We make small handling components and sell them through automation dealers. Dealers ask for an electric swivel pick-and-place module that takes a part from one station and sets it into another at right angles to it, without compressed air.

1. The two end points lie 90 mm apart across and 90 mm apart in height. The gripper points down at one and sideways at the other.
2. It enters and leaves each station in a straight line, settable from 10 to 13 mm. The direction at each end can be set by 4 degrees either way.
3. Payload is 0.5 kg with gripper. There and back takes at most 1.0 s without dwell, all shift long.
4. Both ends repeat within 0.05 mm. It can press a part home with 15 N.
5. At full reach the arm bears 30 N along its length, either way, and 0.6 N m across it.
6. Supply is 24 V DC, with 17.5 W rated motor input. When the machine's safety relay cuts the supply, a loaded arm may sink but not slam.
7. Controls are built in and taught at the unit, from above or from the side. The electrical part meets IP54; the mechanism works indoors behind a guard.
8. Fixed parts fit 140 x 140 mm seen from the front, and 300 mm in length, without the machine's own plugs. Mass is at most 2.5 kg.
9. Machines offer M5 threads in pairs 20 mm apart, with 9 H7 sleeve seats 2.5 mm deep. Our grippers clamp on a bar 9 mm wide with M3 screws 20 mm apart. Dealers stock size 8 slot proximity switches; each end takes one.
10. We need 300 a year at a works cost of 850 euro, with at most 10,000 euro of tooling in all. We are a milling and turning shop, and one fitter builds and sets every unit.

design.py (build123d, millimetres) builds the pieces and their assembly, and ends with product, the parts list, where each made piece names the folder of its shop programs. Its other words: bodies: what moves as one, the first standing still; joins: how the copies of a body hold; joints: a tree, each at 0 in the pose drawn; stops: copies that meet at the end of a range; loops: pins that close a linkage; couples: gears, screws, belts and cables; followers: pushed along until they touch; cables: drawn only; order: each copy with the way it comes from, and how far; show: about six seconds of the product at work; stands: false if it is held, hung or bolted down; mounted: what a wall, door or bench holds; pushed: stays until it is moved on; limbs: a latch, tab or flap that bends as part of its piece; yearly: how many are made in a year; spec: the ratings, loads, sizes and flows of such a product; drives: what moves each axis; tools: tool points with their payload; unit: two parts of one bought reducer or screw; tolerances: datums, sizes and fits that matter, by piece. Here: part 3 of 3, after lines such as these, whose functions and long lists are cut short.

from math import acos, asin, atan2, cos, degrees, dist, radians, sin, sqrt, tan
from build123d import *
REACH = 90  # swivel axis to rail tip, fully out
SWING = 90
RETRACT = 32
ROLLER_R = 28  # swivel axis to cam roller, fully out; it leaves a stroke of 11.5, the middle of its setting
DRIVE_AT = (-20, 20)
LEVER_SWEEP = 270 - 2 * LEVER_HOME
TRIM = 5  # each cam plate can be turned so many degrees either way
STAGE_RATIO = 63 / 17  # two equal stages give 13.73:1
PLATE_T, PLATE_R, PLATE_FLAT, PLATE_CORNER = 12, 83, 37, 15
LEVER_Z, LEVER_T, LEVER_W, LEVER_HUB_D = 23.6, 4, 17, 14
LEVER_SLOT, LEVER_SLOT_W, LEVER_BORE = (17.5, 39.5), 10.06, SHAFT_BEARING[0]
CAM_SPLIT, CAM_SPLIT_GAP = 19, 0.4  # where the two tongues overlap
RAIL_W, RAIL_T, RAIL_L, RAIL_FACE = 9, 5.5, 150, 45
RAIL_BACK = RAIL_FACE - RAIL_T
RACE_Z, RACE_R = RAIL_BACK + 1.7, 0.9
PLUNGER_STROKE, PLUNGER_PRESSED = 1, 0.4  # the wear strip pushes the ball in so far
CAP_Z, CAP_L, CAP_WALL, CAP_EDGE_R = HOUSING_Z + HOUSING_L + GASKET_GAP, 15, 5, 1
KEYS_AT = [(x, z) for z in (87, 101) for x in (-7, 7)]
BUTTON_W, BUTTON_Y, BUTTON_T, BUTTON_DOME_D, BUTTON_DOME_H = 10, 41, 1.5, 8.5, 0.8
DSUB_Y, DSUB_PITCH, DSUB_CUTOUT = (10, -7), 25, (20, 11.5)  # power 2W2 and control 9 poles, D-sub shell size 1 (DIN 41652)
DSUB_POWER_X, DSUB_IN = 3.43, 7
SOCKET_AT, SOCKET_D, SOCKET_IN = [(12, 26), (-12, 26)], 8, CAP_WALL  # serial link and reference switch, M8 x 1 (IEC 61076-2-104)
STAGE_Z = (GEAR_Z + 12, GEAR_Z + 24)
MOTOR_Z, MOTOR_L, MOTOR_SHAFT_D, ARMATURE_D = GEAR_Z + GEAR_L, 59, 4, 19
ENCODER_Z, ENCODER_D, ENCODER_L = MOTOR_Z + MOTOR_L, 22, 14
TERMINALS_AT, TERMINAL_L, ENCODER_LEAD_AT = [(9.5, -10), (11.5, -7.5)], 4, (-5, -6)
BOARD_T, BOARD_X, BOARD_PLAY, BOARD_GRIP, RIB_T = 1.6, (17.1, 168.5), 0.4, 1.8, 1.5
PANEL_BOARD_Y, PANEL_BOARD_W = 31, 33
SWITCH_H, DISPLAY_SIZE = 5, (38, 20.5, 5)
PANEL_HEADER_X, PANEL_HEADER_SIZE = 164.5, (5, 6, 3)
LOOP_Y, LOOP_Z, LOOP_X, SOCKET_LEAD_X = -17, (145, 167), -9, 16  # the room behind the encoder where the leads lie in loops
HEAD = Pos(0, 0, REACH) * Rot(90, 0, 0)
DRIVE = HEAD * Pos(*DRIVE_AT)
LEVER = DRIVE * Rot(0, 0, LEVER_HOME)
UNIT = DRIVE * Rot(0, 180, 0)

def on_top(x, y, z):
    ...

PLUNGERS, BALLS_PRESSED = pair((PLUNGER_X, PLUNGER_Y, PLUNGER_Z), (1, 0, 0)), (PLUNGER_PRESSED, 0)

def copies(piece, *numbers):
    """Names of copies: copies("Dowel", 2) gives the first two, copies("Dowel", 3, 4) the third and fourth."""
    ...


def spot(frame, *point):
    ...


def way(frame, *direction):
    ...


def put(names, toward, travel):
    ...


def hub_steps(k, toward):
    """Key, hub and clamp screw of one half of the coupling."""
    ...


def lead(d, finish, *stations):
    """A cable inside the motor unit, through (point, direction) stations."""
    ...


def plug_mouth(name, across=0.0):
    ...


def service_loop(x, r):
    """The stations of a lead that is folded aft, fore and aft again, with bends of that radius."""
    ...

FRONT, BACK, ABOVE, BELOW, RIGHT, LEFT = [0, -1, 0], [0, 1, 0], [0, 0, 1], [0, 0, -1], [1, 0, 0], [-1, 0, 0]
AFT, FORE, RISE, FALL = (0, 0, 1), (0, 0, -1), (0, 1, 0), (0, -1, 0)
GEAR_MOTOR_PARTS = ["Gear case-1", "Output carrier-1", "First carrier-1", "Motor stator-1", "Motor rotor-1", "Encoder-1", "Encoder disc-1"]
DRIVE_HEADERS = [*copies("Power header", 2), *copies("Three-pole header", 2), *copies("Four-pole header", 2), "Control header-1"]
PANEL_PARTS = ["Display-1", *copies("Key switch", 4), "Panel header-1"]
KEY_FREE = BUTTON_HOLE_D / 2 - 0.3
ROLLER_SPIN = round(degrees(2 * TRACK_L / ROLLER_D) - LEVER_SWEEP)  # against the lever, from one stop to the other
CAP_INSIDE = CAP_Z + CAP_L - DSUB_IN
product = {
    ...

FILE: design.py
    # The cam pin and the screws on lever, swivel, retainers and rail are set with thread locker.
    "joins": [
        *[[name, "Back plate-1", "press"] for name in copies("Shaft bearing outer", 2)],
        *[[name, "Guide ring-1", "press"] for name in copies("Swivel bearing outer", 2)],
        *[[name, "Back plate-1", "press"] for name in copies("Guide pin", 2)],
        ["Dowel-1", "Right retainer-1", "press"],
        ["Dowel-2", "Lower retainer-1", "press"],
        ["Coupling hub-1", "Drive shaft-1", "clamp"],
        ["Coupling hub-2", "Output carrier-1", "clamp"],
        # The centring sleeves stick in their seats with grease until the machine's face shuts them in
        *[[name, "Back plate-1", "glue"] for name in copies("Centring sleeve", 2)],
        # Retaining compound
        *[[name, "Cam roller-1", "glue"] for name in copies("Cam bearing outer", 2)],
        ["Stop sleeve-1", "Right retainer-1", "glue"],
        ["Stop sleeve-2", "Lower retainer-1", "glue"],
        # A nylon patch locks the thread of each pressure piece, and it can be set again
        ["Pressure piece-1", "Right retainer-1", "glue"],
        ["Pressure piece-2", "Lower retainer-1", "glue"],
        # Sealant beds both plugs and their jack screws in the end cap, and the gear's face on the motor flange
        *[[name, "End cap-1", "glue"] for name in ("Power plug-1", "Control plug-1")],
        # Bonded
        *[[f"Buffer-{k}", f"Stop screw-{k}", "glue"] for k in (1, 2)],
        *[[name, "Top plate-1", "glue"] for name in copies("Magnet", 2) + copies("Wear strip", 2)],
        *[[name, "Cover-1", "glue"] for name in copies("Cover window", 2)],
        *[[name, "Motor housing-1", "glue"] for name in ["Display window-1", *copies("Button", 4), *copies("Light pipe", 3)]],
        *[[name, "Drive board-1", "solder"] for name in DRIVE_HEADERS],
        *[[name, "Panel board-1", "solder"] for name in PANEL_PARTS],
    ],
    "joints": [
        {"name": "lever", "type": "hinge", "on": "frame", "moves": "lever", "at": spot(DRIVE, 0, 0, PLATE_T / 2), "axis": FRONT, "range": [0, round(LEVER_SWEEP, 2)]},
        {"name": "first carrier", "type": "hinge", "on": "frame", "moves": "first carrier", "at": spot(UNIT, 0, 0, STAGE_Z[1]), "axis": FRONT},
        {"name": "rotor", "type": "hinge", "on": "frame", "moves": "rotor", "at": spot(UNIT, 0, 0, MOTOR_Z), "axis": FRONT},
        {"name": "rollers", "type": "slide", "on": "lever", "moves": "rollers", "at": spot(HEAD, 0, ROLLER_R, LEVER_Z + LEVER_T / 2), "axis": way(LEVER, 1, 0, 0), "range": [round(end - dist((0, ROLLER_R), DRIVE_AT), 1) for end in LEVER_SLOT]},
        {"name": "cam roller", "type": "hinge", "on": "rollers", "moves": "cam roller", "at": spot(HEAD, 0, ROLLER_R, CAM_SPLIT), "axis": FRONT},
        # Swivel and slide have no drive: the cam leads them through 0 to 90 degrees and 0 to 32 mm, and the rest of each range is for setting
        {"name": "swivel", "type": "hinge", "on": "frame", "moves": "swivel", "at": spot(HEAD, 0, 0, PLATE_T), "axis": FRONT, "range": [-TRIM, SWING + TRIM]},
        {"name": "slide", "type": "slide", "on": "swivel", "moves": "rail", "at": spot(HEAD, 0, 0, RACE_Z), "axis": ABOVE, "range": [-2, RETRACT + 1]},
        *[{"name": f"ball {k}", "type": "slide", "on": "frame", "moves": f"ball {k}", "at": spot(p, 0, 0, 1), "axis": way(p, 0, 0, 1), "range": [-pressed, PLUNGER_STROKE - pressed]}
          for k, p, pressed in zip((1, 2), PLUNGERS, BALLS_PRESSED)],
    ],
    "loops": [{"between": ["rollers", "rail"], "at": spot(HEAD, 0, ROLLER_R, CAM_SPLIT), "axis": FRONT}],
    "followers": [
        # The closed groove leads the roller both ways
        {"joint": "rollers", "between": ["Cam roller-1", "Upper cam plate-1", "Side cam plate-1"], "pushed": True},
        *[{"joint": f"ball {k}", "between": [f"Pressure ball-{k}", f"Wear strip-{k}"], "toward": -1} for k in (1, 2)],
    ],
    "couples": [
        {"follows": "first carrier", "drive": "lever", "ratio": STAGE_RATIO, "between": ["First carrier-1", "Output carrier-1"], "unit": True},
        {"follows": "rotor", "drive": "first carrier", "ratio": STAGE_RATIO, "between": ["Motor rotor-1", "First carrier-1"], "unit": True},
    ],
    # The middle of each button sinks straight down on its web, 0.4 mm to the switch and 0.25 more to close it
    "limbs": [{"name": f"key {k}", "of": f"Button-{k}", "box": [[-KEY_FREE, -KEY_FREE, -2 * SWITCH_H], [KEY_FREE, KEY_FREE, SWITCH_H]],
               "at": spot(on_top(x, BUTTON_Y, z), -KEY_FREE, 0, BUTTON_T), "axis": way(on_top(x, BUTTON_Y, z), 0, 1, 0), "range": [0, 6]}
              for k, (x, z) in enumerate(KEYS_AT, 1)],
    "stops": [
        {"joint": "lever", "at": 0, "between": ["Stop screw-1", "Stop sleeve-1"]},
        {"joint": "lever", "at": round(LEVER_SWEEP, 2), "between": ["Stop screw-2", "Stop sleeve-2"]},
    ],
    # The motor gives 30 mN m at 0.73 A, of which 0.13 A are its no-load current, and 3000 rpm; the gear has 13.73:1 at 72 %.
    # Its 11.4 ohm let 1.93 A pass behind diode and bridge, and the peak is at 1.85 A.
    # With 0.5 kg the lever needs 0.24 N m to hold, and in a cycle of 0.8 s 0.6 at most and 0.2 as root mean square.
    # Less the pressure piece's friction, the rail pushes 12 N at the end of its stroke at the rated torque and 36 N at the peak,
    # and 7 and 21 N where the straight begins. The working force of 15 N is a short push of 0.9 to 1.4 A.
    "drives": [{"joint": "lever", "by": ["Motor stator-1", "Motor rotor-1"], "rated": 0.3, "peak": 0.85, "speed": 1310, "brake": False}],
    "tools": [{"on": "Rail-1", "at": spot(HEAD, 0, -REACH, RAIL_FACE), "payload_kg": 0.5}],
    # Supply: 24 V DC from the machine at the power plug, 0.73 A rated and 2 A peak, and 0.5 A more for outputs and sensor, behind a 3 A fuse.
    #   The red wire takes plus to pin 1 of the power header, and the blue one ground to pin 2.
    #   The machine's stop button opens this supply through its safety relay; the module has no brake and no stop input.
    #   A relay on the drive board then drops and shorts the motor, so that a loaded rail creeps to its stop.
    #   The head is open where the rail sweeps, so it works behind the machine's guard.
    # 5 V, 0.1 A: from the converter on the drive board, for processor, encoder, serial link and panel board.
    # Motor: H-bridge DRV8871, limited to 2.1 A, through the red and the black 0.34 mm2 wire. A shunt in one lead gives the processor
    #   the current, for the current loop, the force limit, homing on a stop and the I2t guard of the winding.
    # Encoder: two channels to the processor, through the grey four-core lead.
    # Six opto-coupled inputs and two short-circuit-proof 200 mA outputs: control plug, through the nine-core lead.
    # Serial link and reference switch: the two M8 sockets, each through a three-core lead; the switch's 24 V has a self-resetting 100 mA fuse.
    # Display, keys and lamps: panel board, through four wires (ground, 5 V and the I2C pair).
    "cables": [
        # The leads of motor and encoder are folded, so that they reach their headers while these stand outside the housing
        *[lead(1.3, colour, ((x, y, ENCODER_Z + TERMINAL_L), AFT), ((x, y, ENCODER_Z + ENCODER_L), AFT), *service_loop(x, 4.5), (plug_mouth("motor", across), RISE))
          for (x, y), across, colour in zip(TERMINALS_AT, (-1.25, 1.25), ("red plastic", "black plastic"))],
        lead(2, "grey plastic", ((*ENCODER_LEAD_AT, ENCODER_Z + ENCODER_L), AFT), *service_loop(LOOP_X, 6), (plug_mouth("encoder"), RISE)),
        # The leads to the end cap hang in loops, so that it lifts off far enough to unplug them
        *[lead(1.3, colour, (plug_mouth("power", 1.25 * side), FALL), ((5 * side, -8, CAP_Z - 15), FALL), ((5 * side, -15, CAP_Z - 8), AFT),
               ((5 * side, -3, CAP_Z - 1), RISE), ((DSUB_POWER_X * side, DSUB_Y[0], CAP_INSIDE), AFT))
          for side, colour in ((1, "red plastic"), (-1, "blue plastic"))],
        lead(3.5, "grey plastic", (plug_mouth("control"), FALL), ((0, -4, CAP_Z - 25), FALL), ((0, -16, CAP_Z - 13), AFT), ((0, DSUB_Y[1], CAP_INSIDE), AFT)),
        *[lead(1.6, "black plastic", (plug_mouth(name), FALL), ((x, -4, CAP_Z - 11), FALL), ((x, -10, CAP_Z - 5), AFT), ((x, -4, CAP_Z + 1), RISE),
               ((socket[0], 18, CAP_Z + 2), RISE), ((*socket, CAP_Z + CAP_L - SOCKET_IN), AFT))
          for name, socket, x in zip(("serial", "reference"), SOCKET_AT, (SOCKET_LEAD_X, -SOCKET_LEAD_X))],
        # The two boards face opposite ways, so the panel's wires make half a twist from pin 1 to pin 1: black ground, red 5 V, blue SDA, yellow SCL
        *[lead(0.8, colour, (plug_mouth("panel", -2 * x), FALL), ((-x, 9.5, CAP_Z - 2), AFT), ((-x, 15, CAP_Z + 3), RISE),
               ((0, 22, CAP_Z + 3 + x), (x / 3, 1, 0)), ((x, 29, CAP_Z + 3), RISE),
               ((x, PANEL_BOARD_Y + BOARD_T + PANEL_HEADER_SIZE[2] / 2, PANEL_HEADER_X + PANEL_HEADER_SIZE[0] / 2), FORE))
          for x, colour in zip((-1.5, -0.5, 0.5, 1.5), ("black plastic", "red plastic", "blue plastic", "yellow plastic"))],
    ],
    "order": [
        {"put": ["Back plate-1"]},
        # Each shaft bearing is pressed home by its own outer ring; the shaft slips through the inner rings
        put(["Shaft bearing outer-2", "Shaft bearing inner-2"], BACK, 15),
        put("Outer spacer-1", BACK, 10),
        {"group": "shaft", "steps": [
            {"put": ["Drive shaft-1"]},
            put(["Shaft bearing outer-1", "Shaft bearing inner-1"], FRONT, 35),
            put("Shaft spacer-1", FRONT, 30)]},
        put("@shaft", BACK, 35),
        put("Shaft spacer-2", FRONT, 20),
        put("Key-1", way(LEVER, 1, 0, 0), 5),
        {"group": "swivel bearing", "steps": [
            {"put": ["Guide ring-1"]},
            put(["Swivel bearing outer-1", "Swivel bearing inner-1"], BACK, 10),
            put("Swivel spacer-1", FRONT, 15),
            put(["Swivel bearing outer-2", "Swivel bearing inner-2"], FRONT, 10)]},
        put("@swivel bearing", FRONT, 25),
        put(copies("Ring screw", 3), FRONT, 20),
        put(copies("Anchor", 2) + copies("Guide pin", 2), FRONT, 12),
        {"group": "side cam", "steps": [{"put": ["Side cam plate-1"]}, put("Adjusting screw-2", BELOW, 15)]},
        put("@side cam", FRONT, 25),
        {"group": "upper cam", "steps": [{"put": ["Upper cam plate-1"]}, put("Adjusting screw-1", RIGHT, 15)]},
        put("@upper cam", FRONT, 25),
        put(copies("Cam screw", 6), FRONT, 25),
        put("Lever-1", FRONT, 20),
        put("Clamp washer-2", FRONT, 10),
        put("Clamp screw-2", FRONT, 15),

        {"group": "cam roller", "steps": [
            {"put": ["Cam roller-1"]},
            put(["Cam bearing outer-1", "Cam bearing inner-1"], BACK, 8),
            put(["Cam bearing outer-2", "Cam bearing inner-2"], FRONT, 8)]},
        {"group": "rollers", "steps": [
            {"put": ["Cam pin-1"]},
            put("@cam roller", FRONT, 28),
            put("Roller collar-1", FRONT, 22),
            put(["Lever roller-1", "Lever roller inner-1"], FRONT, 20),
            put("Roller collar-2", FRONT, 16),
            put("Roller holder-1", FRONT, 15)]},
        {"group": "top plate", "steps": [{"put": ["Top plate-1"]}, put(copies("Wear strip", 2), FRONT, 10), put(copies("Magnet", 2), ABOVE, 8)]},
        {"group": "arm", "steps": [
            {"put": ["Rail-1", "Carriage-1", "Ball return-1"]},
            put("Flange-1", BACK, 10),
            put(copies("Carriage screw", 4), BACK, 35),
            put("@rollers", BACK, 10),
            put("@top plate", FRONT, 12),
            put(copies("Tail screw", 2), FRONT, 25),
            put("Tie holder-1", FRONT, 8),
            put("Tie holder screw-1", FRONT, 15)]},
        # The flange's stem enters first and leads; 2 mm on, the cam roller finds the lever's slot, and 4.5 further the groove
        put("@arm", FRONT, 35),
        put("Clamp washer-1", BACK, 25),
        put("Clamp screw-1", BACK, 25),
        *[step for k, name, top, side in ((1, "Right retainer", ABOVE, RIGHT), (2, "Lower retainer", LEFT, BELOW)) for step in (
            {"group": name.lower(), "steps": [{"put": [f"{name}-1"]}, put(f"Stop sleeve-{k}", top, 12), put(f"Dowel-{k}", side, 10)]},
            put(f"@{name.lower()}", side, 25),
            put([f"Retainer screw-{k}", f"Retainer screw-{k + 2}"], side, 15))],
        put(["Pressure piece-1", "Pressure ball-1"], RIGHT, 35),
        put(["Pressure piece-2", "Pressure ball-2"], BELOW, 35),
        put(copies("Lock nut", 2), ABOVE, 35),
        *[step for k in (1, 2) for step in (
            {"group": f"stop {k}", "steps": [{"put": [f"Stop screw-{k}"]}, put(f"Buffer-{k}", BELOW, 8)]},
            put(f"@stop {k}", ABOVE, 45))],
        put(copies("Sensor rail", 2), FRONT, 10),
        put(copies("Sensor rail screw", 4), FRONT, 15),
        {"group": "drive board", "steps": [{"put": ["Drive board-1"]}, put(DRIVE_HEADERS, BELOW, 10)]},
        {"group": "panel board", "steps": [{"put": ["Panel board-1"]}, put(PANEL_PARTS, ABOVE, 10)]},
        {"group": "end cap", "steps": [
            {"put": ["End cap-1"]},
            put(["Power plug-1", "Control plug-1", "Socket-1", "Reference socket-1"], BACK, 15),
            put(copies("Jack screw", 4) + copies("Socket cap", 2), BACK, 15)]},
        {"group": "gear motor", "steps": [{"put": GEAR_MOTOR_PARTS}, *hub_steps(2, FRONT)]},
        {"group": "motor unit", "steps": [
            {"put": ["Motor flange-1"]},
            put("@gear motor", BACK, 20),
            put(copies("Gear screw", 4), FRONT, 35),
            put("Gasket-1", BACK, 135),
            put("Motor housing-1", BACK, 135),
            put(copies("Housing screw", 4), FRONT, 28),
            # The boards stop 30 mm short, with all their headers outside the housing; the leads are plugged in, and they are pushed home
            put("@drive board", BACK, 160),
            put("@panel board", BACK, 160),
            put("Gasket-2", BACK, 10),
            put("@end cap", BACK, 15),
            put(copies("Housing screw", 5, 8), BACK, 30),
            put(["Display window-1", *copies("Button", 4), *copies("Light pipe", 3)], ABOVE, 15)]},
        # Both hubs are clamped in the open, and the coupling plugs together as the motor unit goes on
        *hub_steps(1, BACK),
        put("Coupling spider-1", BACK, 10),
        put("@motor unit", BACK, 25),
        put(copies("Motor screw", 4), BACK, 25),
        put(copies("Centring sleeve", 2), BACK, 10),
        {"group": "cover", "steps": [{"put": ["Cover-1"]}, put(copies("Cover window", 2), BACK, 10)]},
        put("@cover", FRONT, 70),
        put(["Cover screw-1", "Cover screw-3"], RIGHT, 15),
        put(["Cover screw-2", "Cover screw-4"], BELOW, 15),
    ],
    "show": [
        {"move": {"lever": int(LEVER_SWEEP), "cam roller": ROLLER_SPIN}, "seconds": 2.2},
        {"light": True, "seconds": 0.6},
        {"move": {"lever": int(LEVER_SWEEP / 2), "cam roller": ROLLER_SPIN // 2}, "seconds": 1.2},
        {"light": False, "seconds": 0.6},
        {"move": {"lever": 0, "cam roller": 0}, "seconds": 1.4},
    ],
    "stands": False,
    "mounted": ["Back plate-1"],
    # IP54 holds for the motor unit alone
    "spec": {"grams": 2110, "size": [123, 268, None], "volts": 24, "watts": 17.5, "ip": 54,
             # What the mechanism bears: 30 N along the rail either way, and 0.6 N m on the guide. The drive's own working force is 15 N.
             "loads": [{"on": "Rail-1", "newtons": newtons, "way": toward, "at": spot(HEAD, 0, -REACH, RAIL_BACK + RAIL_T / 2)}
                       for newtons, toward in ((30, ABOVE), (30, BELOW), (round(600 / REACH, 1), FRONT))]},
}
